To: design. Subject: palletizing cell, kick-off

Small food and household-goods packers stack cartons by hand at the end of the line, and can't find people for it. We want to sell them a palletizing cell with a collaborative robot arm, complete with its infeed. We plan 200 cells a year.

**The work**
- Cartons 380 x 150 x 200 mm arrive long side across, at 735 mm above the floor. The lane must also take cartons up to 600 mm long.
- There are two pallet places, each for a 1,200 x 1,200 x 150 mm pallet brought by hand truck. Stacks reach 2,000 mm, pallet included. Slip sheets go between layers.
- Rated load is 20 kg at the tool flange, gripper included. The flange follows ISO 9409-1-50-4-M6.
- Rate: seven cartons a minute. At least ten cartons must be able to wait.

**The site**
- Floor bay 3.6 x 4.6 m, with both pallets and the infeed in it.
- One 230 V, 16 A socket, 3,500 W at most, and plant air at 7 bar.
- Dry hall with carton dust, two shifts.
- Goods lifts are small: no unit we deliver may weigh over 600 kg.

**Safety**
- People walk up to it, so ISO 10218 applies to the arm and EN 619 to the infeed. Nothing may drop when power fails or when any one drive part breaks.

**Money**
- Build cost under 28,000 euro.

**Means**
- We have saws, lathes, machining centres, press brakes, welding bays, a coating line and an assembly hall. Regular suppliers cover castings, forgings, laser and water-jet cutting, extrusions, springs, mouldings, rubber, gears, circuit boards and automation parts.

# The design

**How far and how high**

I put the arm between the two pallets, so one arm serves both. A pinwheel of five cartons a side spans the pallet, and with the pallet centre 1,020 mm to the side, the farthest carton centre lies 1,608 mm from the arm's vertical axis. The tool hangs 145 mm beside the arm's plane, which leaves 1,601 mm for the links.

Links of 990 and 870 mm, with a 60 mm offset at the elbow, span 1,862 mm. At 1,601 mm out, the wrist can stand 950 mm above or below the shoulder. The cups hang 414 mm under the wrist. The bottom layer needs them at 350 mm. The top layer needs 2,220 mm, so that a carton can pass over its neighbours with 20 mm to spare.

A fixed pedestal would therefore need its shoulder between 1,684 and 1,714 mm, with the arm nearly straight at both ends, where it is slow and hard to control. A longer arm costs torque in every joint. I choose a lift: shoulder at 1,436 mm, stroke 650 mm. The worst spans are then 1,736 mm at the bottom and 1,692 mm at the top.

A four-axis arm would stack cartons, but it can't tilt a slip sheet to peel it from the one below. I take six axes.

**A column that stays up without its belt**

I estimate 155 kg on the lift: column 67, arm 68, load 20. That is 1,520 N. A 1 kW servo of 3.2 N m drives a 25 x 10 ball screw through a 2:1 toothed belt: 3.2 x 2 x 2π / 0.01 gives 4,020 N, or 3,600 N after losses. At 150 mm/s the motor turns at 1,800 rpm. That is slow, but the lift only moves once a layer or so.

A sliding-thread screw would hold itself, but wears and wastes power. The ball screw runs back, so it needs a brake, and the motor's brake is useless if the belt breaks. A second, spring-applied brake of 5 N m sits on the screw itself, where the load makes 1,520 x 0.01 / 2π = 2.4 N m. A toothed wheel on the screw gives one pulse per 1.25 mm of lift. If it disagrees with the motor by two teeth, the safety relay opens. I expect the column to stop within about 40 mm, still to be tested.

A ball nut that loses its balls would slide down the screw past both brakes. A bronze catch nut, 12 mm high, is therefore screwed to its upper end. Its thread runs free in the screw's grooves until the balls are gone. Then 1.2 turns, 1 mm deep, carry the column on 94 mm², which is 16 MPa; common cast bronzes yield from 90. The ball nut's body sees only 1,520 / 762 = 2 MPa, and the catch nut's three M3 screws 1,520 / 3 = 507 N each, against a proof load of 2,900 N in class 8.8.

Bronze would soon wear through if the lift ran on like this. With a friction of 0.1, raising the column on the catch nut takes 1,520 x 0.012 x tan 13.3° = 4.3 N m at the screw, not 2.4. Above 3.5 N m at steady speed the controller therefore opens the safety relay, and the lift stays off until the nut is changed. This is still to be tested.

The stretched arm puts about 770 N m on the column, and with the arm to the rear, 1,520 N on a screw 156 mm in front adds 237. Two carriages on each of two rails, 146 mm apart, turn that into 1,007 / 0.146 / 2 = 3.4 kN each, which is light for size 25, rated at over 26 kN. The column is 160 x 160 x 6 tube. The uprights are 50 x 180 x 8 tubes, tied by a folded web round the screw and a 15 mm S355 top frame.

**Six joints from three drives**

A bought arm would eat too much of the 28,000 euro. At 1,200 joints a year, I can build them from bought strain wave gears, frameless motors, brakes and encoders, all to one layout in three sizes. The gears set the lasting and peak torques:

- Base and shoulder, 160:1: 819 and 1,147 N m at 120°/s. The motor gives 6.5 x 161 = 1,046 N m before losses. The shoulder holds about 770 N m at full reach. The base only accelerates: with roughly 120 kg m², 819 N m reaches full speed in 0.3 s.
- Elbow and forearm roll, 120:1: 281 and 459 N m at 150°/s. The elbow holds about 290 N m with the forearm level. The roll sees 20 x 9.81 x 0.145 = 28 N m from the load.
- Wrist pitch and tool roll, 100:1: 64 and 107 N m at 210°/s. The load hangs plumb, so the pitch mainly resists sway, about 45 N m at 5 m/s². A carton held 52 mm off centre adds 14 x 9.81 x 0.052 = 7 N m.

The upper arm is a fluted 130 mm extrusion. Counting only 3 mm of wall under the flutes, 770 N m gives 21 MPa, so stiffness governs.

Housings are sand cast in A356 round one core, with 4.5 to 6 mm walls, and milled at three ends. Milling from solid wastes most of the block, and die-casting tools for four shapes don't pay at 200 to 400 a year. The caps come to 400 a year in each of three sizes, and their ribs and bosses justify injection moulds.

Every joint shaft is hollow. Two power cores, a bus cable and an air hose run inside the arm, so nothing can snag on a carton or a person. They climb the lift in an energy chain.

**A base that lets pallets in**

The base is an H. A spine 460 mm wide carries lift and cabinet, with one cross beam at each end. The front beam is 800 mm long, so a pallet passes its end with 20 mm to spare. The rear one can be 1,200 mm, as it lies behind the pallets. Tube guides steer the pallets in.

With 485 kg standing and 770 N m overhung, the resultant moves 770 / (485 x 9.81) = 0.16 m sideways. The line through the feet is 0.47 m out. Anchors in the rear beam take the jerks.

Two bulkheads under the column pad lead the moment into the spine's walls; without them the 5 mm deck would bend. The frame is S235 plate and tube, cut by laser or saw, and welded. Faces that carry rails or the arm are milled. The cabinet is folded 2 mm sheet, and an aluminium sleeve rises with the column and keeps a 3 mm gap to the roof, too narrow for a finger.

**Feeding and gripping**

The conveyor stands free, because together with the cell it would weigh 630 kg, over the limit for one unit. A carton is only 150 mm long in its direction of travel. Keeping three rollers under it would take a 50 mm pitch and 40 thinner rollers. I use 20 at 100 mm, and two steel combs with teeth 1 mm below the roller tops stop a carton from tipping into a gap. One motor roller turns the others by belts, which guards enclose. As all run and stop together, cartons close up only if the rollers slip under them, so the driven ones have slipping hubs. They run on while cartons wait, and stop for each pick. The side guides slide on slotted bars.

Plant air is there and electric power is short, so two ejectors make the vacuum rather than a pump. Their valves need current to close, so plant air goes on holding the carton in a power cut, but only while its pressure lasts if the compressor stops too. The air hose is uncoupled when the cell is switched off. There are 42 bellows cups of 33 mm, each with its own shut-off valve. Waiting cartons touch, and on centre the outer cups would grip the next one too. The arm therefore picks 52 mm off centre, toward the stop: 24 cups sit on the standard carton, and none reaches the next. It sets the carton down with the tool on the near side, so this costs no reach. At 50 kPa the hold is 24 x 855 mm² x 0.05 = 1,026 N, against about 210 N for 14 kg accelerated at 5 m/s².

**Putting it together, and getting back in**

The base is welded and coated first, then the uprights go on, the column with its screw is lowered in, and the web, brake, top frame and motor close the lift. The cabinet comes in two halves, screwed together through the open door. Joints are built on the bench, and the arm grows from the foot outward as cables are drawn through. Rubber bands cover the joint screws and peel off. Each cap opens onto a drive board. The lift belt changes without dismantling the screw: four spacers come out one at a time, and the belt slips through each gap and over the screw's end. They must never all be out at once, as their screws also hold the bearing and brake. With one out, two opposite screws carry 1,520 / 2 = 760 N each, which is light for M6: class 8.8 is proof-loaded to 11,600 N. If the lift still runs, the column first goes down onto its buffers. If not, a timber cut to length must first prop it from the column pad, as only the screw's brake still holds it.

**Against the brief**

- 20 kg at the flange: to be checked at the shoulder by weighing the arm, as 770 against 819 N m leaves only 6% for errors and an elbow lock; missed by a little at the elbow as a lasting load, 290 against 281 N m with the forearm level. Its peak rating covers it, and the average over a cycle is about 180 N m. Heat is to be tested. The controller has a loaded arm wait with the forearm 30° below level: 290 x cos 30° = 251 N m. A carton held off centre adds up to 7 N m to both, which makes 297 and 258 N m.
- 2,000 mm stack, both pallet places, slip sheets: reach is met; slip sheets are missed, as nothing holds a supply of them, and peeling is to be tested. A magazine must lie within the arm's reach and the floor bay. Its place has to be worked out, so that arm and sheet clear a full stack and the guides' bars.
- Tool flange: met in bolt circle, recess, pin and outside. The gear needs 80 mm, 17 more than the standard's outside, so the last 8 mm step down to 63 mm. The gear's eight screws pass in flutes, which leave 68% of that rim.
- Seven cartons a minute: to be tested; I expect eight to twelve.
- Ten waiting: to be tested. Twelve fit, and the slipping hubs let them close up. Whether the rollers still pull a short carton over the combs is to be tested, and so is the motor roller, which can't slip and rubs under the carton above it. Lane for 600 mm cartons: met, it opens to about 698 mm. Infeed height 735 mm: met.
- Floor bay: met as drawn, 3.24 x 4.14 m; room for the sheet magazine is to be checked.
- 3,500 W: to be tested. The arm should draw 43 A at 48 V at most, about 2.1 kW, and the controller caps it at 60 A.
- Air: to be tested. The ejectors need 6 bar and 200 l/min.
- 600 kg per unit: met by estimate, 465 kg for the cell and 165 kg for the conveyor. A sum of the pieces comes nearer 690 kg in all, so both must be weighed.
- Nothing drops: met for arm and lift in a power cut or with a broken lift belt, by spring-applied brakes, and for a ball nut that loses its balls, by the catch nut; missed for a broken joint gear, which lies past the brakes, and for a ball screw that breaks below its brake, as the lower piece then spins free. The joint brakes hold 10 x 161 = 1,610 N m against 770 at the shoulder, 5 x 121 = 605 against 297 at the elbow, and 1.2 x 101 = 121 against 52 at the wrist. The column needs a spring-applied clamp on its rails, closing when it outruns the motor. Stopping distances, the lift's stop once it runs on the catch nut, and the cups' hold without power, also when the plant's compressor stops, are to be tested. Shoulder and elbow need spring-applied toothed locks on the output side of their gears, closing when motor and output disagree. Their room, weight and jolt have to be worked out: the shoulder can lastingly carry only (819 - 770) / (9.81 x 0.99) = 5 kg more at the elbow, too little for a friction brake of 290 N m.
- ISO 10218, EN 619 and carton dust: to be tested. Two shifts: not shown; the life of gears, ball screw and belts has to be worked out from the load cycle.
- Build cost: not costed. Own joints in three sizes, sand castings, welded mild steel and the wide roller pitch serve it.

Other weak spots: the arm has no hard stops, so only the controller keeps it off column and cabinet. It also eases the shoulder's acceleration at full reach. The elbow axis can rise to 3,076 mm, so headroom needs a look at each site.

**Not yet drawn**

The model that follows has neither the output locks, the rail clamp nor the sheet magazine yet.
- Release waits for all three, for the costing, and for the working life of gears, ball screw and belts to be worked out.
- It also waits for the weighing and every test still open above.

design.py (build123d, millimetres) builds the pieces and their assembly, and ends with product, the parts list, where each made piece names the folder of its shop programs. Its other words: bodies: what moves as one, the first standing still; joins: how the copies of a body hold; joints: a tree, each at 0 in the pose drawn; stops: copies that meet at the end of a range; couples: gears, screws, belts and cables; cables: drawn only; order: each copy with the way it comes from, and how far; show: about six seconds of the product at work; yearly: how many are made in a year; spec: the ratings, loads, sizes and flows of such a product; drives: what moves each axis; tools: tool points with their payload. Part 1 of 6:

FILE: design.py
"""Carton palletizing cell: a six-axis 20 kg cobot on a lifting column, with cabinet, base, vacuum gripper and infeed conveyor."""

from dataclasses import dataclass
from functools import cache
from math import acos, atan2, cos, degrees, hypot, radians, sin, tan

from build123d import *


# ---------------------------------------------------------------- Sizes

# Fits and fasteners
SLIP, CLOSE, GLUE, PRESS, TURNED_PRESS, BEARING_FIT, LASER_PLAY = 0.06, 0.03, 0.1, 0.04, 0.06, 0.01, 0.3  # on diameter
LEAD_IN = 0.5
EDGE_BREAK = 0.3  # on the cut edges of sheet and tube that a hand meets
PITCH = {3: 0.5, 4: 0.7, 5: 0.8, 6: 1, 8: 1.25, 10: 1.5, 12: 1.75, 16: 2}
CLEAR = {3: 3.4, 4: 4.5, 5: 5.5, 6: 6.6, 8: 9, 10: 11, 12: 13.5, 16: 18}
COUNTERBORE = {3: 6.5, 4: 8, 5: 9.5, 6: 11, 8: 14.5, 12: 20}
CAP_HEAD = {3: 5.5, 4: 7, 5: 8.5, 6: 10, 8: 13, 10: 16, 12: 18}
BUTTON_HEAD = {4: 7.6, 5: 9.5, 6: 10.5, 8: 14, 10: 17.5}
SUNK_HEAD = 2.24  # times the thread
SINK = 0.4  # countersunk heads lie this far under the face
KEY = {3: 2.5, 4: 3, 5: 4, 6: 5, 8: 6, 10: 8, 12: 10}
GLAND_HOLE, GROMMET_HOLE, POST_FLATS = 20.5, 14, {3: 5.5, 4: 7}
BOSS = (12, 10)  # weld boss M6, for walls too thin to tap
LOCK_WASHER = {4: (8, 4.3, 0.8), 5: (10, 5.3, 1), 6: (11, 6.4, 1.2)}  # DIN 6798, pressed flat

SHOULDER_HEIGHT, UPPER_ARM, ELBOW_OFFSET, FOREARM = 1436, 990, 60, 870
BASE_ANGLE, UPPER_ARM_LEAN, FOREARM_DROP = -16, 14.5, 24.5
GAP = 1  # between two links


@dataclass(frozen=True)
class Socket:
    """The end of a link that takes a spigot, held by a ring of countersunk screws under a rubber band"""
    outer: float
    bore: float
    depth: float
    screw: int
    length: float
    count: int


BAND, BAND_WALL = 1.5, 2  # depth of its seat; the band is smaller than that and grips it
CLOCKING = 4  # one screw of each ring stands so many degrees out of step, so that a socket fits one way only
SHOULDER_SOCKET = Socket(174, 156, 16, 6, 16, 12)
FOOT_SOCKET = Socket(184, 156, 16, 6, 20, 12)
TUBE_SOCKET = Socket(140, 122, 16, 6, 16, 8)
ELBOW_SOCKET = Socket(148, 132, 16, 6, 16, 12)
WRIST_SOCKET = Socket(92, 78, 13, 4, 12, 8)


@dataclass(frozen=True)
class Drive:
    """One size of joint drive. z runs toward the output, from the housing's front face"""
    name: str
    size: int  # strain wave gear, hat type, with its crossed roller bearing
    ratio: int
    gear: float
    race: float
    ring_width: float
    ring_circle: float
    ring_count: int
    ring_screw: int
    ring_length: float
    spline: float
    spline_width: float
    spline_circle: float
    spline_screw: int
    spline_length: float
    teeth: float
    hat: float
    recess: float
    socket: Socket  # what the output flange fits
    case_flange: float  # motor
    stator: float
    stack: float
    winding: float
    air_gap: float
    lead: float  # a phase wire's diameter
    bearing: tuple  # name, bore, outside
    shaft_clip: tuple  # lugless snap ring, series SW: thickness, width and diameter of its groove, and its own radial width
    bore_clip: tuple  # series SB, likewise
    washer: tuple  # waves and free height of the one that preloads both bearings
    shaft_bore: float
    shaft_seal: float  # outside
    tube: tuple  # outside, bore
    tube_bearing: tuple  # name, bore, outside
    brake: tuple  # outside, width
    brake_length: float  # of its screws
    carrier: tuple  # outside, bore, screw circle
    board: tuple  # outside, bore, screw circle
    ledge: float

    spline_top = property(lambda s: GAP + s.recess)
    ring_top = property(lambda s: s.spline_top - s.spline_width - 1)
    hat_top = property(lambda s: s.ring_top - s.ring_width)
    case_top = property(lambda s: s.hat_top - s.hat)
    ledge_top = property(lambda s: s.case_top - s.case_flange)
    boss_top = property(lambda s: s.case_top + CASE_BOSS)
    bearing_top = property(lambda s: s.case_top - 1)
    stack_top = property(lambda s: s.case_top - CASE_FLOOR - 1 - s.winding)
    case_end = property(lambda s: s.stack_top - s.stack - s.winding - 4)
    plate_end = property(lambda s: s.case_end - END_PLATE)
    brake_end = property(lambda s: s.plate_end - s.brake[1])
    shaft_end = property(lambda s: s.brake_end - 1 - ENCODER_RING)
    ring_end = property(lambda s: s.shaft_end - 1 - ENCODER_RING)
    floor_top = property(lambda s: s.ring_end - 1)
    floor_end = property(lambda s: s.floor_top - CARRIER_FLOOR)
    board_top = property(lambda s: s.floor_end - BOARD_POST)
    case = property(lambda s: s.stator + 2 * CASE_WALL)
    case_circle = property(lambda s: s.stator + CASE_WALL)
    encoder = property(lambda s: s.bearing[1] + 10)  # outside of both rings
    generator_bore = property(lambda s: s.bearing[1] - 3)
    brake_hub = property(lambda s: s.bearing[1] + 4)
    flats = property(lambda s: s.bearing[1] - 3)  # across the two that drive the brake's hub


CASE_FLOOR, CASE_WALL, CASE_BOSS, END_PLATE, BEARING_WIDTH, WAVE_SPRING, CLIP_PLAY = 10, 6, 4, 8, 7, 1.5, 0.05
SEAL_WIDTH, SHAFT_SEAL, SEAL_SEAT, TUBE_BEARING = 7, 4, 5, 4  # widths
PILOT_RING, PILOT_PLAY, CARRIER_FLOOR, CARRIER_GRIP, ENCODER_RING, READER_EAR, READER_SCREWS = 2, 0.1, 5, 9, 6, 8, 15
BOARD_POST, BOARD, GAP_PAD = 6, 1.6, 7
LARGE = Drive("Large", size=45, ratio=160, gear=190, race=162, ring_width=30, ring_circle=180, ring_count=18, ring_screw=5, ring_length=55,
              spline=150, spline_width=24, spline_circle=134, spline_screw=8, spline_length=45, teeth=114, hat=4, recess=3, socket=SHOULDER_SOCKET,
              case_flange=8, stator=130, stack=30, winding=8, air_gap=80, lead=3.5, bearing=("6809", 45, 58), shaft_clip=(1.5, 1.6, 44, 2.3), bore_clip=(1.5, 1.6, 59.2, 2.3),
              washer=(4, 3), shaft_bore=36, shaft_seal=52, tube=(31, 26), tube_bearing=("6706", 30, 37),
              brake=(90, 22), brake_length=30, carrier=(114, 94, 104), board=(112, 34, 100), ledge=16)
MEDIUM = Drive("Medium", size=32, ratio=120, gear=142, race=118, ring_width=24, ring_circle=132, ring_count=12, ring_screw=5, ring_length=45,
               spline=110, spline_width=20, spline_circle=100, spline_screw=5, spline_length=40, teeth=82, hat=3, recess=3, socket=ELBOW_SOCKET,
               case_flange=7, stator=94, stack=25, winding=7, air_gap=60, lead=3, bearing=("6807", 35, 47), shaft_clip=(1.5, 1.6, 34, 2.3), bore_clip=(1.5, 1.6, 48.2, 2.3),
               washer=(4, 2.5), shaft_bore=27, shaft_seal=42, tube=(26, 21), tube_bearing=("6705", 25, 32),
               brake=(82, 20), brake_length=30, carrier=(110, 90, 100), board=(112, 34, 100), ledge=14)
SMALL = Drive("Small", size=20, ratio=100, gear=90, race=75, ring_width=16, ring_circle=84, ring_count=12, ring_screw=3, ring_length=30,
              spline=70, spline_width=14, spline_circle=62, spline_screw=4, spline_length=30, teeth=51, hat=3, recess=2, socket=WRIST_SOCKET,
              case_flange=5, stator=60, stack=22, winding=5, air_gap=39, lead=2, bearing=("6805", 25, 37), shaft_clip=(1.2, 1.3, 24.2, 1.75), bore_clip=(1.5, 1.6, 38, 2.3),
              washer=(3, 2.5), shaft_bore=19, shaft_seal=28, tube=(18, 14), tube_bearing=("6703", 17, 23),
              brake=(54, 18), brake_length=25, carrier=(76, 57, 66), board=(80, 18, 66), ledge=10)


@dataclass(frozen=True)
class Housing:
    """A T-shaped joint housing: a barrel along z and a branch along x."""
    drive: Drive
    barrel: float
    wall: float
    front: float  # from the branch's axis to the front face
    rear: float  # to the top of the cap
    rim: float  # to the cap's rim, on the branch's side
    slant: float
    crown: float  # the cap's edge radius
    branch: float
    reach: float
    blend: float
    socket: Socket | None
    cap_post: float
    cap_root: float = 0  # radius at the roots of the cap's ribs and bosses


SHOULDER = Housing(LARGE, barrel=200, wall=6, front=98, rear=118, rim=95, slant=22, crown=14, branch=174, reach=119, blend=6, socket=SHOULDER_SOCKET, cap_post=35, cap_root=1.5)
ELBOW = Housing(MEDIUM, barrel=164, wall=5, front=84, rear=102, rim=81, slant=22, crown=14, branch=148, reach=170, blend=5, socket=TUBE_SOCKET, cap_post=25)
ROLL = Housing(MEDIUM, barrel=164, wall=5, front=104, rear=102, rim=81, slant=22, crown=14, branch=148, reach=103, blend=5, socket=None, cap_post=45)
WRIST = Housing(SMALL, barrel=106, wall=4.5, front=75, rear=108, rim=58, slant=12, crown=9, branch=92, reach=69, blend=4, socket=WRIST_SOCKET, cap_post=40)
HOUSINGS = (SHOULDER, SHOULDER, ELBOW, ROLL, WRIST, WRIST)
NOSE = 4  # radius of the barrel's front edge
CAP_WALL, CAP_DRAFT, CAP_SEAT = 3, 1, 2.5
CAP_RIB, RIB_DRAFT, RIB_REACH, RIB_PLAY = (7, 1.1), 0.5, 7, 0.5  # width and thickness at the tip, degrees, reach into the housing
RIB_TOE = 4  # a rib with a rounded root runs on that far, onto the crown's flat
GASKET, GASKET_FITTED = 2, 1.4
ELBOW_FLOOR, ELBOW_PAD, ELBOW_WAY, ELBOW_WAY_AT = 14, 14, 25, 4
ELBOW_SCREWS = [(x, side * y) for x, y in ((18, 47), (36, 38), (50, 22), (32, 18)) for side in (1, -1)]
ELBOW_PINS, ELBOW_PIN = [(30, -58), (30, 58)], (8, 16)  # they carry the elbow's torque


@dataclass(frozen=True)
class Tube:
    """A fluted link tube, with ribs inside that take the screws of its end fittings."""
    outer: float
    wall: float
    flutes: int
    rib: float
    rib_circle: float
    screw: int
    root: float  # height of the flared root
    root_floor: float
    pin: tuple  # diameter and length of those that locate its fittings


UPPER_TUBE = Tube(130, 4, 24, rib=12, rib_circle=108, screw=6, root=58, root_floor=12, pin=(5, 16))
FOREARM_TUBE = Tube(86, 3.5, 16, rib=9, rib_circle=66, screw=5, root=43, root_floor=10, pin=(3, 12))
RIBS, FLUTE_DEPTH, FLUTE_RADIUS, TUBE_PILOT, TUBE_THREAD, PIN_ANGLE = 8, 1, 6, 3, 20, 10
UPPER_TUBE_LENGTH = UPPER_ARM - SHOULDER.reach - (UPPER_TUBE.root - TUBE_PILOT) - ELBOW.reach
FOREARM_TUBE_LENGTH = FOREARM - ROLL.front - GAP - (FOREARM_TUBE.root - TUBE_PILOT) - WRIST.reach
FOOT_PLATE, FOOT_THICK, FOOT_BOLTS, FOOT_BORE, FOOT_CIRCLE, FOOT_WAY = 200, 20, 164, 150, 166, 24
FOOT_PIN, FOOT_PIN_OUT = (8, 45), 8  # two, from the foot through its plate into the seat
TOOL_FLANGE, TOOL_FLANGE_LENGTH, TOOL_RIM = 80, 34, 8  # the last is the length of the standard's rim
ISO_CIRCLE, ISO_PILOT, ISO_PIN, ISO_RIM = 50, 31.5, 6, 63  # ISO 9409-1-50-4-M6

# Gripper
STEM, STEM_BORE, STEM_LENGTH, STEM_FOOT, STEM_CIRCLE, STEM_FLANGE = 36, 25, 188, 80, 66, 8
STEM_PIN = (4, 16)
CARRIER, CARRIER_PATTERN = (320, 160, 8), 80  # a square of spare holes lies round the stem
BANK, BANK_LENGTH, BANK_AT, BANK_WALL, BANK_FLOOR, BANK_COVER, BANK_GASKET = (128, 56), 250, 95, 2.2, 4.5, 14, 1
BANK_RIBS, BANK_SCREWS, BANK_RIB, BANK_THREAD = 70, 84, (8, 13), 10
TOP_GROOVE, TOP_GROOVE_AT, SIDE_GROOVE, SIDE_GROOVE_UP = (5, 4), 47, (3, 2.5), 14  # width and depth
COVER_FLOOR, COVER_RECESS, COVER_RECESS_PITCH = 6, (40, 10, 2.5), (50, 20)
CUP, CUP_HEIGHT, CUP_GRID, CUP_PITCH = 33, 52, (3, 7), (40, 35)
EJECTOR, EJECTOR_SCREWS, EJECTOR_RING, RING_GROOVE, SILENCER = (22, 90, 36), 60, (12, 1.5), 1.15, (16, 24)
AIR_THREAD, AIR_PITCH, AIR_NIPPLE = 9.7, 0.907, 6  # G1/8, ISO 228
HOSE_GRIP, CONNECTOR, TEE, TEE_BRANCH, REDUCER = 12, 20, 34, 18, 40  # lengths of the push-in fittings

# Base
CLEARANCE, DECK = 10, 210
BEAM, BEAM_WALL, BEAM_CAP = (150, 100), 5, 5
FRONT_BEAM, FRONT_BEAM_Y, REAR_BEAM, REAR_BEAM_Y = 800, -870, 1200, 680
SPINE, SPINE_WALL, SPINE_BEND = 460, 5, 5.5
SPINE_FRONT, SPINE_REAR = FRONT_BEAM_Y - BEAM[0] / 2, REAR_BEAM_Y + BEAM[0] / 2
BEAM_TOP = CLEARANCE + BEAM[1]
LEVELLERS = [(side * 360, FRONT_BEAM_Y) for side in (-1, 1)] + [(side * 567, 663) for side in (-1, 1)]
ANCHORS = [(side * 509, y) for side in (-1, 1) for y in (663, 724)]
FOOT_BLOCK = (50, 20)
ANGLE_X, ANGLE_WIDTH, ANGLE_HEIGHT, ANGLE_TOE, ANGLE_THICK, ANGLE_SCREWS, ANGLE_SCREW_Z, ANGLE_PAD = 347, 100, 82, 64, 6, 60, 56, 15
GUIDE, GUIDE_WALL, GUIDE_X, GUIDE_Z, SHOE, SHOE_WALL = (50, 70), 3, 365, 50, 20, 8
GUIDE_Y, GUIDE_LENGTH = (FRONT_BEAM_Y + REAR_BEAM_Y) / 2, REAR_BEAM_Y - FRONT_BEAM_Y - BEAM[0] - 2
PALLET_SENSOR = (-500, 125)  # y, z
DECK_WAY, DECK_EARTH = (0, -500), (0, -400)
BULKHEAD, BULKHEAD_SNIP, WELD_GAP = 6, 12, 0.5

# Lift
STROKE = 650
PAD, PAD_Y, PAD_THICK = (368, 360), -30, 19
PAD_TOP = DECK + PAD_THICK
UPRIGHT, UPRIGHT_WALL, UPRIGHT_X, UPRIGHT_END = (50, 180), 8, 155, 14
FRAME_TOP, FRAME_THICK, FRAME_WIDTH, FRAME_FRONT, FRAME_REAR, FRAME_GAP = 1173, 15, 360, -365, 290, 226
FRAME_UNDER = FRAME_TOP - FRAME_THICK
UPRIGHT_Z, UPRIGHT_LENGTH = PAD_TOP + UPRIGHT_END, FRAME_UNDER - PAD_TOP - 2 * UPRIGHT_END
UPRIGHT_BOLTS = [(x, y) for x in (-28, 12) for y in (-108, 108)]
HEAD_SCREWS = (-70, 70)
RAIL, RAIL_LENGTH, RAIL_Z, RAIL_PITCH, RAIL_SEAT, RAIL_GROOVE = (23, 22), 890, 246, 60, 2, 26
GROOVE_Y = (RAIL_GROOVE - RAIL[0]) / 2  # one flank of the groove is the rail's datum
RAIL_X = UPRIGHT_X - UPRIGHT[0] / 2 + RAIL_SEAT
RAIL_HOLES = [25 + RAIL_PITCH * k for k in range(15)]
CARRIAGE, CARRIAGE_HOLES, CARRIAGE_Z = (70, 84, 36), (57, 45), (294, 440)
COLUMN, COLUMN_WALL, COLUMN_Z, SEAT_Z = 160, 6, 293, 1199
CHEEK, CHEEK_Z = (120, 238, RAIL_X - CARRIAGE[2] - COLUMN / 2), 369
NUT_PLATE, NUT_CIRCLE, SCREW_Y, SCREW_LEAD = 19, 51, -156, 10
NUT_Z = COLUMN_Z - NUT_PLATE
MOTOR_Y, MOTOR_Z, MOTOR_SCREWS, BELT_Z, BELT_WIDTH, PULLEYS = -305, 1015, 64, 1039, 15, (38.2, 76.4)
HANGER, HANGER_EAR, HANGER_THICK = (160, 100), 108, 6
SUPPORT_SCREWS, FIXED_SCREWS, FIXED_SPACER = 44, 49.5, 20
LOW_BUFFERS, HIGH_BUFFERS, HIGH_BUFFER = [(-45, 0), (45, 0)], [(-65, SCREW_Y), (65, SCREW_Y)], 60
WEB, WEB_THICK, WEB_BEND, WEB_Z, WEB_SCREWS = (250, 750), 4, 5, 637, [165 * k for k in range(-2, 3)]  # inside width and height
WEB_BACK, SHELF_Z, SHELF_THICK, SHELF_SLOT = SCREW_Y - 50, COLUMN_Z + STROKE + HIGH_BUFFER, 8, 46
SHELF_TOP = SHELF_Z + SHELF_THICK
SCREW_BRAKE, BRAKE_Z, BRAKE_CARRIER = (82, 20, 39), 1083, 88  # outside, width, hub; the face that it hangs from
HUB_FLATS, HUB_LENGTH, HUB_PLAY = 30, 29, 0.1
PULSE_WHEEL, PULSE_ROOT, PULSE_TEETH, PULSE_TOOTH, PULSE_THICK = 86, 54, 8, 13, 4
LIMITS, SENSOR_GAP = [NUT_Z + NUT_PLATE / 2 + lift for lift in (0, STROKE)], 2
BELT_SENSOR, BELT_SENSOR_AT, SENSOR_WAY = 35, (18, SCREW_Y - 31), 968  # its length, its place, and the z at which its cable leaves the web
CORES = {"plus": (5, 3), "minus": (5, 3), "bus": (4, 3.5), "air": (8, 6)}  # diameters as far as the forearm, and in the wrist
CLAMP_HOLES = (15, 5, -4, -14)
CHAIN, CHAIN_Y, CHAIN_Z, CHAIN_TURN, CHAIN_BRACKET, CHAIN_SCREWS = 24, 150, 775, 415, 20, 38  # the energy chain; z of its fixed end and of its bend's centre
CHAIN_CORES, CHAIN_HANGER = [(4.5, -4.5), (4.5, 4.5), (-4.5, -4.5), (-4.5, 4.5)], 5
SEAT, SEAT_THICK, TAIL, TAIL_END, TAIL_WAY, TAIL_CLAMP = 210, 14, 144, 294, 250, 205
SEAT_TOP = SEAT_Z + SEAT_THICK
HOOD_FRONT, HOOD_TOP, HOOD_SCREWS = 112, 1258, (140, 270)
COLUMN_WINDOW = (COLUMN + 3, 10)  # width and corner radius that pass any tube to EN 10219: 0.8 % on the side, corners from 1.6 walls
SLEEVE_PLATE, SLEEVE_PLATE_Z, SLEEVE_SCREWS, SLEEVE_FRONT_SCREW = 8, CHEEK_Z + CHEEK[1] / 2, (-60, 60), 50
SLEEVE_ENDS = (SLEEVE_PLATE_Z + SLEEVE_PLATE / 2, SEAT_Z + SEAT_THICK / 2)  # z of its two rows of screws

# Cabinet
SHEET, SHEET_BEND, PLATE_BEND = 2, 2.5, 8
SLEEVE_GAP = 3  # ISO 13857: no finger enters between the lift's sleeve and the roof
CABINET, CABINET_TOP, CABINET_FRONT, CABINET_SEAM, CABINET_REAR = 420, 1200, -914, -218, 360
SLOPE_RUN, CORNER, FRONT_RETURN, REAR_RETURN, FLANGE = 306, 20, 45, 25, 24
SLOPE_Y, KNEE = CABINET_FRONT + SLOPE_RUN, CABINET_TOP - SLOPE_RUN
SEAM_RETURN, ROOF_RETURN, SEAM_SCREW_X, SEAM_SCREWS = 30, 20, 194, (360, 660, 960)
COVER_Y = (CABINET_SEAM + CABINET_REAR - REAR_RETURN) / 2
CABINET_SCREW_X, COVER_SCREWS, CONSOLE_SCREWS = 197, (-240, 240), (-820, -550, -290)
INSERT, INSERT_FRONT, INSERT_REAR, INSERT_THICK, INSERT_WINDOW = 336, -175, 302, 5, 270
COLLAR_REAR, COLLAR_THICK = 320, 5
INSERT_POST = CABINET_TOP - INSERT_THICK - COLLAR_THICK - FRAME_TOP
INSERT_SCREWS = [(x, y) for x in (-150, 150) for y in (-155, 270)]
DOOR, DOOR_Y, DOOR_Z, DOOR_DEPTH, DOOR_GAP = (574, 666), -551, 595, 20, 4
PIVOT_IN, PIVOT_BACK, LUG, WASHER = 12, 11, 8, 1.6
LATCH, LATCH_Y, LATCH_Z, LATCH_DROP = (28, 90), -787, 615, 25
SCREEN, SCREEN_DOWN, GLASS, SCREEN_BODY = (350, 272), 182, (312, 234), (322, 244, 45)
STRIP, STRIP_DOWN, STRIP_CONTROLS, CONTROL_DOWN = (350, 86), 384, (-123, -41, 41, 123), 393
LAMP_PLATE, LAMP_PLATE_Y, LAMP_X, LAMP_Y, CALL_Y, FACE_PLATE = (298, 172), -497, 100, -449, -549, 1
CONTROL_HOLE = 22.5  # IEC 60947-5-1
STOP_COLLAR = (60, 6)
FAN_AT, FAN_SCREWS, ISOLATOR_AT, RELEASE_AT = (-400, 1080), 105, (-580, 1060), (-500, 980)  # y, z
FILTER_AT, REGULATOR_AT, GLANDS = (0, 420), (120, 1020), [(60, 270), (110, 270), (-20, 1065)]  # x, z
HATCH, HATCH_Z, HATCH_LAP = (364, 584), 610, 22
HATCH_SCREWS = [(x, y) for x in (-170, 170) for y in (-260, 0, 260)]
EARTH_BOSSES = {"cover": (-180, 1000), "console": (-330, 1000), "door": (-330, 860)}  # y, z on the left wall
BACKPLATE, BACKPLATE_Y, BACKPLATE_THICK, BACKPLATE_POST = (510, 630), -556, 4, 20
BACKPLATE_SCREWS = [(x * 240, y * 300) for x in (-1, 1) for y in (-1, 1)]
DIN_LENGTH, DIN_AT, DIN_SCREWS = 460, 205, (-215, 0, 215)  # EN 60715 TH35
PANEL_UNITS = {  # width, height, depth, and place on the backplate
    "Arm supply": (280, 178, 64, -80, -195), "Braking resistor": (60, 165, 30, 110, -195), "Lift drive": (60, 160, 150, 200, -10),
    "Controller": (230, 150, 60, -110, 10), "Brake chopper": (80, 110, 40, 90, -10)}
RAIL_UNITS = {  # width, height, depth, and place on the rail
    "Breaker": (36, 85, 70, -180), "Terminal block": (90, 60, 48, -105), "Control supply": (63, 125, 113, -15),
    "Safety relay": (45, 100, 114, 47), "Contactor": (45, 80, 90, 100), "Arm breaker": (18, 85, 70, 195), "Enable breaker": (18, 85, 70, 216)}
CONTACTOR_PITCH = 55

# Conveyor
CONVEYOR_X, CONVEYOR_Y, CONVEYOR, CONVEYOR_TOP = 15, 1088, (960, 2030), 750
LEG, LEG_WALL, LEG_CAP, SIDE, SIDE_WALL = 60, 2, 3, 150, 3
CROSS_Z, BRACE_Z = (120, 570), 175
ROLLER, ROLLER_Z, ROLLER_FIRST, ROLLER_PITCH, ROLLERS, MOTOR_ROLLER = 76, 697, 47, 100, 20, 10
ROLLER_STRIP, AXLE, AXLE_FLATS, BELT_HEAD, HEAD_AT, BELT_TRACKS = (40, 8), 15, 12, 50, 381, (388, 400)
NOTCH, NOTCH_PLAY, END_PLAY, ROLLER_GAP = 22, 0.4, 1.5, 4  # the axles' seats, and the room beside a roller's end
ROLLER_RAIL, ROLLER_RAIL_GAP, ROLLER_RAIL_TRAVEL, ROLLER_RAIL_FLANGE = 4, 6, 4, 60  # it slides that far either way
ROLLER_RAIL_START, ROLLER_RAIL_SCREWS, LEAD_WAY = 150, [200 + 425 * k for k in range(5)], 110  # y of its flange's end, its screws and the motor lead's way out
AXLE_CLAMP, AXLE_CLAMP_SCREWS, AXLE_BORE = (40, 14, 12), 24, 8
GUARD_HALF, GUARD_FLANGE, GUARD_END, GUARD_GAP, GUARD_SLOT, GUARD_SCREWS = 33, 18, 32, 2, 8, (-800, 0, 800)  # EN 619
COMB_X, COMB_THICK, COMB_BAR, COMB_TOOTH, COMB_DROP = 120, 5, (606, 655), 20, 1
INSIDE = CONVEYOR[0] / 2 - LEG
LEFT_SEAT, RIGHT_SEAT = INSIDE - ROLLER_STRIP[1], INSIDE - ROLLER_RAIL_GAP - ROLLER_RAIL  # the faces that the axles' shoulders lie between
STOP, STOP_THICK, STOP_FOOT, STOP_SCREWS, STOP_SENSOR = (730, 200), 4, 120, (-300, 0, 300), 97
SENSOR_LUG, ARRIVAL_OFF, ARRIVAL_Z = 24, 6, 186  # the arrival sensor's beam, from the stop plate's face and over its foot
SIDE_GUIDE, SIDE_GUIDE_X, SIDE_GUIDE_Z = (2000, 126, 3), 193.5, 802
FLARE, FLARE_ANGLE = 60, 15  # it leads the cartons in
BAR_Y, BAR_WIDTH, BAR_THICK, BAR_BEND, BAR_END, BAR_RISE, BAR_SCREWS = (346, 1718), 30, 6, 12, 528, 65, (450, 506)
BRACKET_TOE, BRACKET_DROP, BRACKET_SCREW = 42, 68, 50

# The work
PALLET, PALLET_DECK, PALLET_FEET, PALLET_AT = (1200, 150), 50, ((-600, -355), (-50, 150), (455, 600)), (1020, -139)
CARTON, CARTON_GAP, LAYERS, SLIP_SHEET = (380, 150, 200), 4, 6, 2
QUEUE = (80, 520, 975, 1320, 1688)

# ---------------------------------------------------------------- Features

X, Y, Z = Vector(1, 0, 0), Vector(0, 1, 0), Vector(0, 0, 1)
UP, DOWN = (Align.CENTER, Align.CENTER, Align.MIN), (Align.CENTER, Align.CENTER, Align.MAX)
CUT, FLIP = Mode.SUBTRACT, Rot(180, 0, 0)
SIDES = (-1, 1)


def frame(origin, z_dir, x_dir=None):
    return Plane(origin, x_dir or Plane(origin, z_dir=z_dir).x_dir, z_dir).location


def circle_of(count, diameter, z=0, start=0, turn=Rot(0, 0, 0)):
    """Places on a bolt circle."""
    return [Rot(0, 0, start + 360 * k / count) * Pos(diameter / 2, 0, z) * turn for k in range(count)]


def square_of(width, height, z=0, turn=Rot(0, 0, 0)):
    return [Pos(x * width / 2, y * height / 2, z) * turn for x in SIDES for y in SIDES]


def within(place, places):
    return [place * p for p in places]


def block(x0, x1, y0, y1, z0, z1, mode=Mode.ADD):
    with Locations((min(x0, x1), min(y0, y1), min(z0, z1))):
        Box(abs(x1 - x0), abs(y1 - y0), abs(z1 - z0), align=Align.MIN, mode=mode)


def turned(outline, mode=Mode.ADD):
    """Revolves an outline of (diameter, z) about z; a third number chamfers that corner, or rounds it if negative."""
    with BuildSketch(Plane.XZ) as section:
        Polygon(*[(p[0] / 2, p[1]) for p in outline], align=None)
        for d, z, size in (p for p in outline if len(p) > 2):
            corner = section.vertices().sort_by_distance((d / 2, z))[0]
            chamfer(corner, size) if size > 0 else fillet(corner, -size)
    revolve(section.sketch, Axis.Z, mode=mode)


def sleeve(outer, bore, z0, z1, mode=Mode.ADD):
    turned([(bore, z0), (outer, z0), (outer, z1), (bore, z1)], mode)


def slab(width, height, radius, z0, z1, at=(0, 0), mode=Mode.ADD):
    with BuildSketch(Plane.XY.offset(z0)) as outline:
        with Locations(at):
            RectangleRounded(width, height, radius) if radius else Rectangle(width, height)
    extrude(outline.sketch, z1 - z0, dir=Z, mode=mode)


def prism(plane, points, start, end, radius=0, mode=Mode.ADD):
    with BuildSketch(plane.offset(start)) as outline:
        Polygon(*points, align=None)
        if radius:
            fillet(outline.vertices(), radius)
    extrude(outline.sketch, end - start, dir=plane.z_dir, mode=mode)


def holes(places, diameter, depth, above=0):
    """Holes down each place's z. A tapped hole has its thread's diameter."""
    with Locations(*[p * Pos(0, 0, above) for p in places]):
        Cylinder(diameter / 2, depth + above, align=DOWN, mode=CUT)


def pin_holes(places, diameter, depth):
    """Blind holes that end in the drill's point."""
    holes(places, diameter, depth)
    with Locations(*[p * Pos(0, 0, -depth) for p in places]):
        Cone(0, diameter / 2, 0.3 * diameter, align=DOWN, mode=CUT)


def counterbores(seats, thread, grip, depth):
    holes(seats, CLEAR[thread], grip)
    holes(seats, COUNTERBORE[thread], 0, above=depth)


def countersinks(places, thread, grip):
    mouth = SUNK_HEAD * thread / 2 + SINK
    holes(places, CLEAR[thread], grip)
    with Locations(*[p * Pos(0, 0, 0.2) for p in places]):
        Cone(CLEAR[thread] / 2, mouth + 0.2, mouth + 0.2 - CLEAR[thread] / 2, align=DOWN, mode=CUT)


def slots(places, length, width, depth):
    """Slots along each place's x, down its z."""
    with BuildSketch(*[Plane(p) for p in places]) as outlines:
        SlotOverall(length, width)
    extrude(outlines.sketch, -depth, mode=CUT)


def folded(plane, path, thickness, radius, start, end):
    """Bent sheet: path is its outer face, and the metal lies to the left of it."""
    points = [Vector(p) for p in path]
    normals = [Z.cross(b - a).normalized() for a, b in zip(points, points[1:])]
    pairs = list(zip([normals[0], *normals], [*normals, normals[-1]]))
    other = [p + (a + b) * (thickness / (1 + a.dot(b))) for p, (a, b) in zip(points, pairs)]
    with BuildSketch(plane.offset(start)) as section:
        Polygon(*points, *other[::-1], align=None)
        for p, q, (a, b) in list(zip(points, other, pairs))[1:-1]:
            inside, outside = (q, p) if a.cross(b).Z > 0 else (p, q)
            fillet(section.vertices().sort_by_distance(inside)[0], radius)
            fillet(section.vertices().sort_by_distance(outside)[0], radius + thickness)
    extrude(section.sketch, end - start, dir=plane.z_dir)


def break_edges(sheet, thickness, size):
    """Chamfers both rims of every cut in a sheet. Size 0 leaves the blank as the laser cuts it."""
    normals = {}
    for face in sheet.faces():
        for edge in face.edges():
            normals.setdefault(edge, []).append(face.normal_at(edge @ 0.5))
    if size:
        chamfer([edge for edge, sides in normals.items() if edge.length > 2 * thickness and sides[0].get_angle(sides[-1]) > 45], size)


def break_face(plate, size):
    """Chamfers the upper rim of a thin plate that lies on another."""
    if size:
        chamfer(plate.edges().group_by(Axis.Z)[-1], size)


def box_tube(plane, width, height, wall, length, edge=EDGE_BREAK):
    """Sawn at both ends, whose outer rims are broken by edge."""
    with BuildSketch(plane) as section:
        RectangleRounded(width, height, 2 * wall)
        RectangleRounded(width - 2 * wall, height - 2 * wall, wall, mode=CUT)
    tube = extrude(section.sketch, length / 2, both=True)
    if edge:
        chamfer([rim for end in tube.faces().filter_by(plane) for rim in end.outer_wire().edges()], edge)


def belt(first, second, distance, thickness, width):
    """A closed belt round two wheels on the x axis."""
    with BuildSketch() as loop:
        for grow, mode in ((thickness, Mode.ADD), (0, CUT)):
            a, b = first / 2 + grow, second / 2 + grow
            lean = acos((a - b) / distance)
            ends = [(x + r * cos(lean), r * sin(lean)) for x, r in ((0, a), (distance, b))]
            with BuildLine():
                ThreePointArc(ends[0], (-a, 0), (ends[0][0], -ends[0][1]))
                ThreePointArc(ends[1], (distance + b, 0), (ends[1][0], -ends[1][1]))
                for side in SIDES:
                    Line(*[(x, side * y) for x, y in ends])
            make_face(mode=mode)
    extrude(loop.sketch, width, dir=Z)


def hexagon(flats, z0, z1, mode=Mode.ADD):
    with BuildSketch(Plane.XY.offset(z0)) as outline:
        RegularPolygon(flats / 2, 6, major_radius=False)
    extrude(outline.sketch, z1 - z0, mode=mode)


# ---------------------------------------------------------------- Standard parts


@cache
def make_cap_screw(d, length):
    with BuildPart() as screw:
        turned([(0, -length), (d, -length, 0.1 * min(d, 6)), (d, 0), (CAP_HEAD[d], 0), (CAP_HEAD[d], d, 0.08 * d), (0, d)])
        hexagon(KEY[d], 0.45 * d, d, CUT)
    return screw.part


@cache
def make_button_screw(d, length):
    head, height = BUTTON_HEAD[d], 0.55 * d
    with BuildPart() as screw:
        turned([(0, -length), (d, -length, 0.1 * min(d, 6)), (d, 0), (head, 0), (head, 0.15 * height), (0.9 * head, 0.4 * height), (0.45 * head, height), (0, height)])
        hexagon(0.6 * d, 0.35 * height, height, CUT)
    return screw.part


@cache
def make_sunk_screw(d, length):
    with BuildPart() as screw:
        turned([(0, -length), (d, -length, 0.1 * min(d, 6)), (d, -(SUNK_HEAD - 1) * d / 2), (SUNK_HEAD * d, 0), (0, 0)])
        hexagon(0.63 * d, -0.4 * d, 0, CUT)
    return screw.part


@cache
def make_set_screw(d, length):
    with BuildPart() as screw:
        turned([(0, -length), (d, -length, 0.6), (d, 0), (0, 0)])
        hexagon(d / 2, -2, 0, CUT)
    return screw.part


@cache
def make_grooved_pin(d, length, grooved):
    """Its grooved end stands on z = 0 and bites in a drilled hole."""
    with BuildPart() as pin:
        turned([(0, 0), (d + 0.08, 0, 0.4), (d + 0.08, grooved - 1), (d - 0.02, grooved), (d - 0.02, length, 0.6), (0, length)])
    return pin.part


@cache
def make_o_ring(bore, cord):
    with BuildPart() as ring:
        Torus((bore + cord) / 2, cord / 2)
    return ring.part


@cache
def make_ring(outer, bore, height):
    with BuildPart() as ring:
        sleeve(outer, bore, 0, height)
    return ring.part


@cache
def make_lock_nut(flats, thread, height):
    with BuildPart() as nut:
        hexagon(flats, 0, height)
        holes([Pos(0, 0, height)], thread, height)
    return nut.part


@cache
def make_circlip(clip, seat):
    """A snap ring of even section, open by 20 degrees, that lies on the floor of its groove. It has no lugs, for two of them pass each other in one plane."""
    thickness, _, groove, width = clip
    edge = groove + 2 * (width if groove < seat else -width)
    with BuildPart() as ring:
        with BuildSketch(Plane.XZ):
            with Locations(((groove + edge) / 4, thickness / 2)):
                Rectangle(width, thickness)
        revolve(axis=Axis.Z, revolution_arc=340)
    return ring.part


def post_depth(length, thread):
    return min(3 * thread, length - 0.5)


@cache
def make_post(length, thread=3):
    """Hexagon spacer, male below and female above."""
    with BuildPart() as post:
        hexagon(POST_FLATS[thread], 0, length)
        Cylinder(thread / 2, 2 * thread, align=DOWN)
        holes([Pos(0, 0, length)], thread, post_depth(length, thread))
    return post.part


@cache
def make_buffer(diameter, height, thread):
    with BuildPart() as buffer:
        turned([(0, -10), (thread, -10), (thread, 0), (diameter, 0), (diameter, height, -2), (0, height)])
    return buffer.part


@cache
def make_sensor(length=60):
    """Barrel sensor M12 x 1; it looks along z."""
    with BuildPart() as sensor:
        turned([(0, -length), (8, -length), (8, 8 - length), (12, 8 - length), (12, 0, 0.5), (0, 0)])
    return sensor.part


@cache
def make_grommet(hole, wall):
    """A sleeve that grips in its hole; its collar lies on z = 0."""
    with BuildPart() as grommet:
        turned([(hole - 1.5, 1), (hole + 3, 1), (hole + 3, 0), (hole + 0.3, 0), (hole + 0.3, 0.2 - wall), (hole - 1.5, 0.2 - wall)])
    return grommet.part


# ---------------------------------------------------------------- Arm: sockets and housings


def socket_screws(socket, diameter=None):
    """The ring of radial screws. A socket's z points inward from its face."""
    first, *others = circle_of(socket.count, diameter or socket.outer - 2 * BAND, socket.depth / 2, 0, Rot(0, 90, 0))
    return [Rot(0, 0, -CLOCKING) * first, *others]


def cut_socket(socket, place=Pos()):
    with BuildPart(mode=Mode.PRIVATE) as room:
        turned([(0, 0), (socket.bore + 2 * LEAD_IN, 0), (socket.bore, LEAD_IN), (socket.bore, socket.depth), (0, socket.depth)])
        sleeve(socket.outer + 12, socket.outer - 2 * BAND, 0, socket.depth)
    add(place * room.part, mode=CUT)
    countersinks(within(place, socket_screws(socket)), socket.screw, (socket.outer - socket.bore) / 2)


def tap_spigot(socket):
    holes(socket_screws(socket, socket.bore), socket.screw, 2 * socket.screw + 1.5)


def branch_face(housing):
    return frame((housing.reach, 0, -housing.front), -X, Z)


def rim_plane(housing, front, lift=0):
    """The slanted joint between housing and cap; its z points to the cap."""
    slant = radians(housing.slant)
    return Plane((0, 0, -front - housing.rim + housing.barrel / 2 * tan(slant)), (cos(slant), 0, -sin(slant)), (-sin(slant), 0, -cos(slant))).offset(lift)


def ring_screws(drive, z):
    return circle_of(drive.ring_count, drive.ring_circle, z, 180 / drive.ring_count)


def elbow_plate_place():
    """The elbow plate's socket, seen from the forearm housing."""
    return frame((ROLL.reach + ELBOW_FLOOR + ELBOW_SOCKET.depth, ELBOW_OFFSET, -ROLL.front), -X, -Y)


def elbow_screws(z):
    return [Pos(x, y, z) * FLIP for x, y in ELBOW_SCREWS]


def elbow_pins(z, turn=Rot(0, 0, 0)):
    return [Pos(x, y, z) * turn for x, y in ELBOW_PINS]


@cache
def housing_skin(housing):
    """Barrel and branch, blended, before the rim is cut."""
    end = housing.socket.outer if housing.socket else housing.branch
    with BuildPart(mode=Mode.PRIVATE) as branch:
        cone = [(end, 20), (housing.branch, housing.reach - housing.barrel / 2 - 10)] if end != housing.branch else []
        turned([(0, 0), (end, 0), *cone, (housing.branch, housing.reach), (0, housing.reach)])
    with BuildPart() as skin:
        Cylinder(housing.barrel / 2, housing.front + housing.rear, align=DOWN, rotation=(0, 0, 180))
        add(branch_face(housing) * branch.part)
        fillet(skin.edges().filter_by(GeomType.BSPLINE), housing.blend)
        fillet(skin.faces().sort_by(Axis.Z)[-1].edges(), NOSE)
    return skin.part


@cache
def housing_room(housing, stock=0, beyond=0):
    """The hollow as cast: stock is left on the gear's seat, and beyond runs it out of the openings."""
    drive, inside = housing.drive, housing.barrel - 2 * housing.wall
    ledge_end, neck = drive.ledge_top - drive.ledge, drive.ring_circle - 2 * drive.ring_screw - 2
    with BuildPart(mode=Mode.PRIVATE) as branch:
        if housing.socket is None:
            turned([(0, ELBOW_PAD), (housing.branch - 2 * housing.wall, ELBOW_PAD, -3), (housing.branch - 2 * housing.wall, housing.reach), (0, housing.reach)])
        else:
            mouth, wide = housing.socket.bore - 6, housing.branch - 2 * housing.wall - 2
            flare = [(mouth, 22), (housing.socket.outer - 2 * housing.wall - 2, 34), (wide, 80)] if housing.reach > housing.barrel else []
            turned([(0, -beyond), (mouth, -beyond), *flare, (wide if flare else mouth, housing.reach), (0, housing.reach)])
    with BuildPart() as room:
        add(branch_face(housing) * branch.part)
        turned([(0, 0), (housing.barrel - 2, 0), (housing.barrel - 2, ledge_end), (0, ledge_end)], CUT)
        turned([(0, beyond), (drive.gear - 2 * stock, beyond), (drive.gear - 2 * stock, drive.ledge_top + stock, *[-2.5] * bool(stock)), (neck, drive.ledge_top + stock),
                (neck, ledge_end), (inside, ledge_end, -3), (inside, -housing.front - housing.rear - beyond), (0, -housing.front - housing.rear - beyond)])
        if neck - drive.case < 6 * drive.lead:  # a notch in the ledge lets the phase leads pass as the motor goes in
            slab(drive.gear / 2 - 1, 3 * drive.lead + 4, 3, ledge_end, drive.ledge_top + stock, (0.5 - drive.gear / 4, 0))
    return room.part


@cache
def make_housing(housing):
    drive = housing.drive
    with BuildPart() as part:
        add(housing_skin(housing))
        add(housing_room(housing), mode=CUT)
        split(bisect_by=rim_plane(housing, housing.front), keep=Keep.BOTTOM)
        turned([(0, 0), (drive.gear + 2 * LEAD_IN, 0), (drive.gear, -LEAD_IN), (0, -LEAD_IN)], CUT)
        holes(ring_screws(drive, drive.ledge_top), drive.ring_screw, drive.ledge)
        if housing.socket:
            cut_socket(housing.socket, branch_face(housing))
        else:
            pad = elbow_plate_place() * Pos(0, 0, ELBOW_SOCKET.depth + ELBOW_FLOOR)
            holes(within(pad, elbow_screws(0)), 6, ELBOW_PAD)
            holes(within(pad, elbow_pins(0, FLIP)), ELBOW_PIN[0], ELBOW_PIN[1] / 2 + 1)
            holes([pad * Pos(ELBOW_WAY_AT, 0) * FLIP], ELBOW_WAY, ELBOW_PAD + 3)
    return part.part


def board_screws(drive, z=0):
    return circle_of(4, drive.board[2], z, 45, FLIP)


def cap_seat(housing):
    """Where the cap's bosses stand on their posts, from the branch's axis."""
    return housing.drive.board_top - BOARD - housing.cap_post + housing.front


def cap_solid(housing, wall=0, beyond=0):
    """The cap's drafted outside, or with wall its inside, before the rim is cut."""
    mouth = -housing.rim + housing.barrel * tan(radians(housing.slant)) + beyond
    across = lambda z: housing.barrel - 2 * wall - 2 * (mouth - beyond - z) * tan(radians(CAP_DRAFT))
    top = -housing.rear + wall
    with BuildPart() as solid:
        turned([(0, mouth), (across(mouth), mouth), (across(top), top, wall - housing.crown), (0, top)])
    return solid.part


def cap_bosses(housing):
    """Four bosses, and the steel that forms their screw holes"""
    seat, top = cap_seat(housing), -housing.rear
    with BuildPart() as boss:
        turned([(0, seat), (10, seat), (10.4, top + 1), (0, top + 1)])
    with BuildPart() as hole:
        turned([(0, seat), (CLEAR[3], seat), (CLEAR[3], seat - CAP_SEAT), (6.2, seat - CAP_SEAT), (6.5, top), (0, top)])
    places = circle_of(4, housing.drive.board[2], 0, 45)
    return [p * boss.part for p in places], [p * hole.part for p in places]


def cap_ribs(housing):
    """Four ribs that reach into the housing's bore, so that the housing takes a knock on the cap"""
    (width, thickness), bore, top, ribs = CAP_RIB, housing.barrel / 2 - housing.wall - RIB_PLAY, -housing.rear, []
    for angle in range(45, 360, 90):
        rim = (housing.barrel / 2 - bore * cos(radians(angle))) * tan(radians(housing.slant)) - housing.rim
        tip, back = rim + RIB_REACH, rim - 4
        root, lean = thickness / 2 + (tip - top) * tan(radians(RIB_DRAFT)), (tip - top) * tan(radians(CAP_DRAFT))
        toe = bore - width - lean - (RIB_TOE if housing.cap_root else 0)
        with BuildPart() as rib:
            prism(Plane.YZ, [(-root, top), (root, top), (thickness / 2, tip), (-thickness / 2, tip)], 0, housing.barrel)
            prism(Plane.XZ, [(toe, top), (housing.barrel, top), (housing.barrel, back), (bore + 0.1, back), (bore - 0.1, tip - 2), (bore - 1.5, tip), (bore - width, tip)],
                  -5, 5, mode=Mode.INTERSECT)
            add(cap_solid(housing, CAP_WALL / 2, RIB_REACH), mode=Mode.INTERSECT)
        ribs.append(Rot(0, 0, angle) * rib.part)
    return ribs


@cache
def make_cap(housing):
    (bosses, screw_holes), ribs = cap_bosses(housing), cap_ribs(housing)
    with BuildPart() as cap:
        add(cap_solid(housing))
        add(cap_solid(housing, CAP_WALL), mode=CUT)
        split(bisect_by=rim_plane(housing, 0, GASKET_FITTED), keep=Keep.TOP)
        add(bosses + ribs)
        if housing.cap_root:
            fillet(cap.edges(Select.NEW), housing.cap_root)
        add(screw_holes, mode=CUT)
    return cap.part


@cache
def make_cap_gasket(housing):
    """Self-adhesive foam, stuck to the cap's rim."""
    stretch = 1 / cos(radians(housing.slant))
    with BuildPart() as gasket:
        with BuildSketch():
            for radius, mode in ((housing.barrel / 2 - 0.7, Mode.ADD), (housing.barrel / 2 - housing.wall, CUT)):
                Ellipse(radius * stretch, radius, mode=mode)
        extrude(amount=GASKET)
    return gasket.part


def make_band(socket):
    return make_ring(socket.outer, socket.outer - 2 * BAND_WALL, socket.depth - 0.5)


# ---------------------------------------------------------------- Arm: the joint drive


def spline_screws(drive, z):
    return circle_of(drive.socket.count, drive.spline_circle, z, 180 / drive.socket.count)


def spline_seat(drive):
    """Where the heads of the output screws bear, from the output flange's back."""
    return drive.socket.depth - drive.spline_screw - 0.5


def plate_screws(drive, z):
    return circle_of(4, drive.case_circle, z, 15, FLIP)


def brake_screws(outer, z):
    return circle_of(3, outer - 8, z, 90)


def brake_place(drive):
    return Pos(0, 0, drive.plate_end) * FLIP


def carrier_screws(drive, z):
    return circle_of(3, drive.carrier[2], z, 0, FLIP)


def reader_screws(drive, z):
    return [Pos(side * READER_SCREWS / 2, drive.encoder / 2 + 4.5, z) for side in SIDES]


def clip_groove(drive, clip):
    """Where a circlip's groove starts and ends, in front of the fixed bearing."""
    top = drive.bearing_top + clip[0] + CLIP_PLAY
    return top - clip[1], top


def lead_hole(drive):
    return frame((-drive.case / 2, 0, drive.case_end + 3 + 1.5 * drive.lead), -X)


def generator_end(drive):
    return drive.spline_top - drive.spline_width + 2


@cache
def make_outer_ring(drive):
    with BuildPart() as ring:
        turned([(drive.race, drive.hat_top), (drive.gear - SLIP, drive.hat_top, LEAD_IN), (drive.gear - SLIP, drive.ring_top, LEAD_IN), (drive.race, drive.ring_top),
                *race_groove(drive, drive.race)])
        holes(ring_screws(drive, drive.ring_top), CLEAR[drive.ring_screw], drive.ring_width)
    return ring.part


def race_groove(drive, diameter):
    """The row of crossed rollers, as a rib on the inner ring."""
    middle, size = drive.ring_top - drive.ring_width / 2, drive.ring_width / 10
    return [(diameter, middle + size), (diameter + 2 * size, middle), (diameter, middle - size)]


@cache
def make_inner_ring(drive):
    top, race = drive.ring_top + 1, drive.race - 0.2
    with BuildPart() as ring:
        turned([(drive.teeth + 3, drive.hat_top + 1), (drive.teeth + 3, top), (race, top), *race_groove(drive, race), (race, drive.hat_top + 1)])
        holes(spline_screws(drive, top), drive.spline_screw, 3 * drive.spline_screw + 1)
    return ring.part


@cache
def make_circular_spline(drive):
    bottom = drive.spline_top - drive.spline_width
    with BuildPart() as spline:
        turned([(drive.teeth + 0.4, bottom), (drive.spline - SLIP, bottom), (drive.spline - SLIP, drive.spline_top, LEAD_IN), (drive.teeth + 0.4, drive.spline_top)])
        holes(spline_screws(drive, drive.spline_top), CLEAR[drive.spline_screw], drive.spline_width)
    return spline.part


@cache
def make_flexspline(drive):
    mouth, brim = drive.spline_top - 2, drive.hat_top - 1
    with BuildPart() as hat:
        turned([(drive.teeth - 2, mouth), (drive.teeth, mouth), (drive.teeth, brim), (drive.race, brim), (drive.race, drive.hat_top), (drive.gear - 0.4, drive.hat_top),
                (drive.gear - 0.4, drive.case_top), (drive.race, drive.case_top), (drive.race, brim - 1), (drive.teeth - 2, brim - 1)])
        holes(ring_screws(drive, drive.hat_top), CLEAR[drive.ring_screw], drive.hat)
    return hat.part

@cache
def make_wave_generator(drive):
    bore, top, end, rim = drive.generator_bore, drive.spline_top - 3, generator_end(drive), drive.teeth - 2.2
    with BuildPart() as generator:
        turned([(bore, end), (0.72 * rim, end), (0.72 * rim, end + 2), (0.9 * rim, end + 2), (0.9 * rim, end), (rim, end),
                (rim, top), (0.9 * rim, top), (0.9 * rim, top - 2), (0.72 * rim, top - 2), (0.72 * rim, top), (bore, top)])
    return generator.part


@cache
def make_seal(drive):
    """Rotary shaft seal: its lip runs on the circular spline."""
    lip, top = drive.spline - 0.5, -1
    with BuildPart() as seal:
        turned([(drive.gear + 0.2, top), (drive.gear + 0.2, top - SEAL_WIDTH), (drive.gear - 4, top - SEAL_WIDTH), (drive.gear - 4, top - 2), (lip + 5, top - 2),
                (lip + 4, top - 6), (lip, top - 5), (lip + 2, top)])
    return seal.part


@cache
def make_shaft_seal(drive):
    """It sits in the output flange and runs on the rotor shaft's nose, so that no grease leaves through the hollow shaft."""
    shaft, outer = drive.generator_bore, drive.shaft_seal + 0.2
    with BuildPart() as seal:
        turned([(outer, 0), (outer, SHAFT_SEAL), (shaft + 1, SHAFT_SEAL), (shaft + 1, 2.5), (shaft - 0.5, 1), (shaft + 1, 0), (shaft + 2.5, 0), (shaft + 2.5, SHAFT_SEAL - 1),
                (outer - 1.5, SHAFT_SEAL - 1), (outer - 1.5, 0)])
    return seal.part


@cache
def make_motor_case(drive):
    """The fixed bearing lies between a shoulder and a circlip, which take the wave generator's thrust."""
    seat, floor, stop, shoulder = drive.bearing[2] - BEARING_FIT, drive.case_top - CASE_FLOOR, drive.stator - 4, drive.bearing_top - BEARING_WIDTH
    boss, lip = drive.bearing[2] + 8, drive.bearing[2] - 3
    with BuildPart() as case:
        turned([(seat, drive.boss_top, LEAD_IN), (boss, drive.boss_top), (boss, drive.case_top), (drive.gear - SLIP, drive.case_top, LEAD_IN), (drive.gear - SLIP, drive.ledge_top, LEAD_IN),
                (drive.case, drive.ledge_top), (drive.case, drive.case_end), (drive.stator, drive.case_end, LEAD_IN), (drive.stator, drive.stack_top), (stop, drive.stack_top),
                (stop, floor), (lip, floor), (lip, shoulder), (seat, shoulder)])
        sleeve(drive.bore_clip[2], lip, *clip_groove(drive, drive.bore_clip), CUT)
        holes(ring_screws(drive, drive.case_top), CLEAR[drive.ring_screw], drive.case_flange)
        holes(plate_screws(drive, drive.case_end), 3, 10.5)
        holes([lead_hole(drive)], 3 * drive.lead, CASE_WALL + 1)
    return case.part


def make_lead_grommet(drive):
    return make_grommet(3 * drive.lead, CASE_WALL)


def rear_bearing(drive):
    return drive.plate_end + 1.5 + WAVE_SPRING


@cache
def make_end_plate(drive):
    """A ring on its back centres the brake inside and the board carrier outside."""
    seat, spigot, floor = drive.bearing[2] + 2 * BEARING_FIT, drive.case_end + 3, rear_bearing(drive) - WAVE_SPRING  # this bearing floats
    inner, outer, ring = drive.brake[0] + SLIP, drive.carrier[1] - PILOT_PLAY, drive.plate_end - PILOT_RING
    with BuildPart() as plate:
        turned([(seat - 5, drive.plate_end), (inner, drive.plate_end), (inner, ring, 0.3), (outer, ring, 0.3), (outer, drive.plate_end), (drive.case, drive.plate_end, LEAD_IN),
                (drive.case, drive.case_end), (drive.stator - SLIP, drive.case_end), (drive.stator - SLIP, spigot, LEAD_IN), (seat, spigot, LEAD_IN), (seat, floor), (seat - 5, floor)])
        holes(plate_screws(drive, drive.plate_end), CLEAR[3], END_PLATE + 3)
        holes(carrier_screws(drive, drive.plate_end) + within(brake_place(drive), brake_screws(drive.brake[0], 0)), 3, END_PLATE + 3)
    return plate.part


@cache
def make_rotor_shaft(drive):
    bore, nose = drive.bearing[1], drive.spline_top + SEAL_SEAT - 1
    front, rear = drive.bearing_top - BEARING_WIDTH, rear_bearing(drive) + BEARING_WIDTH
    track, generator, journal = drive.generator_bore - SLIP, drive.generator_bore + PRESS, bore + BEARING_FIT
    collar, rotor, hub, ring = bore + 3.5, bore + 5 - GLUE, bore - 1 - SLIP, bore - 2 - CLOSE
    with BuildPart() as shaft:
        turned([(drive.shaft_bore, nose), (track, nose, LEAD_IN), (track, drive.spline_top - 2), (generator, drive.spline_top - 3), (generator, generator_end(drive)),
                (bore - 1, generator_end(drive)), (bore - 1, drive.boss_top + 1), (journal, drive.boss_top), (journal, front), (collar, front), (collar, front - 3), (bore + 8, front - 3),
                (bore + 8, drive.stack_top), (rotor, drive.stack_top), (rotor, drive.stack_top - drive.stack - 1), (collar, drive.stack_top - drive.stack - 2), (collar, rear),
                (journal, rear), (journal, rear - BEARING_WIDTH - 1), (hub, rear - BEARING_WIDTH - 2), (hub, drive.brake_end - 1), (ring, drive.brake_end - 1),
                (ring, drive.shaft_end, 0.3), (drive.shaft_bore, drive.shaft_end)])
        sleeve(collar, drive.shaft_clip[2], *clip_groove(drive, drive.shaft_clip), CUT)
        for side in SIDES:
            block(side * (drive.flats - SLIP) / 2, side * bore, -bore, bore, drive.shaft_end, drive.plate_end, CUT)
    return shaft.part


@cache
def make_stator(drive):
    """Laminations with potted end windings."""
    top, bottom, outer, bore = drive.stack_top, drive.stack_top - drive.stack, drive.stator - GLUE, drive.air_gap + 0.5
    with BuildPart() as stator:
        turned([(bore, top), (bore + 3, top), (bore + 3, top + drive.winding, -1.5), (outer - 7, top + drive.winding, -1.5), (outer - 7, top), (outer, top),
                (outer, bottom), (outer - 7, bottom), (outer - 7, bottom - drive.winding, -1.5), (bore + 3, bottom - drive.winding, -1.5), (bore + 3, bottom), (bore, bottom)])
    return stator.part


def make_rotor(drive):
    return make_ring(drive.air_gap - 0.5, drive.bearing[1] + 5, drive.stack)


def ball_row(bearing, width, play):
    """The balls, as a rib on the inner ring."""
    section = bearing[2] - bearing[1]
    race, rib = bearing[1] + 0.3 * section + play, 0.4 * section
    return [(race, 0), (race, 0.2 * width), (race + rib, 0.35 * width), (race + rib, 0.65 * width), (race, 0.8 * width), (race, width)]


@cache
def make_bearing_inner(bearing, width=BEARING_WIDTH):
    with BuildPart() as ring:
        turned([(bearing[1], 0, 0.3), *ball_row(bearing, width, 0), (bearing[1], width, 0.3)])
    return ring.part
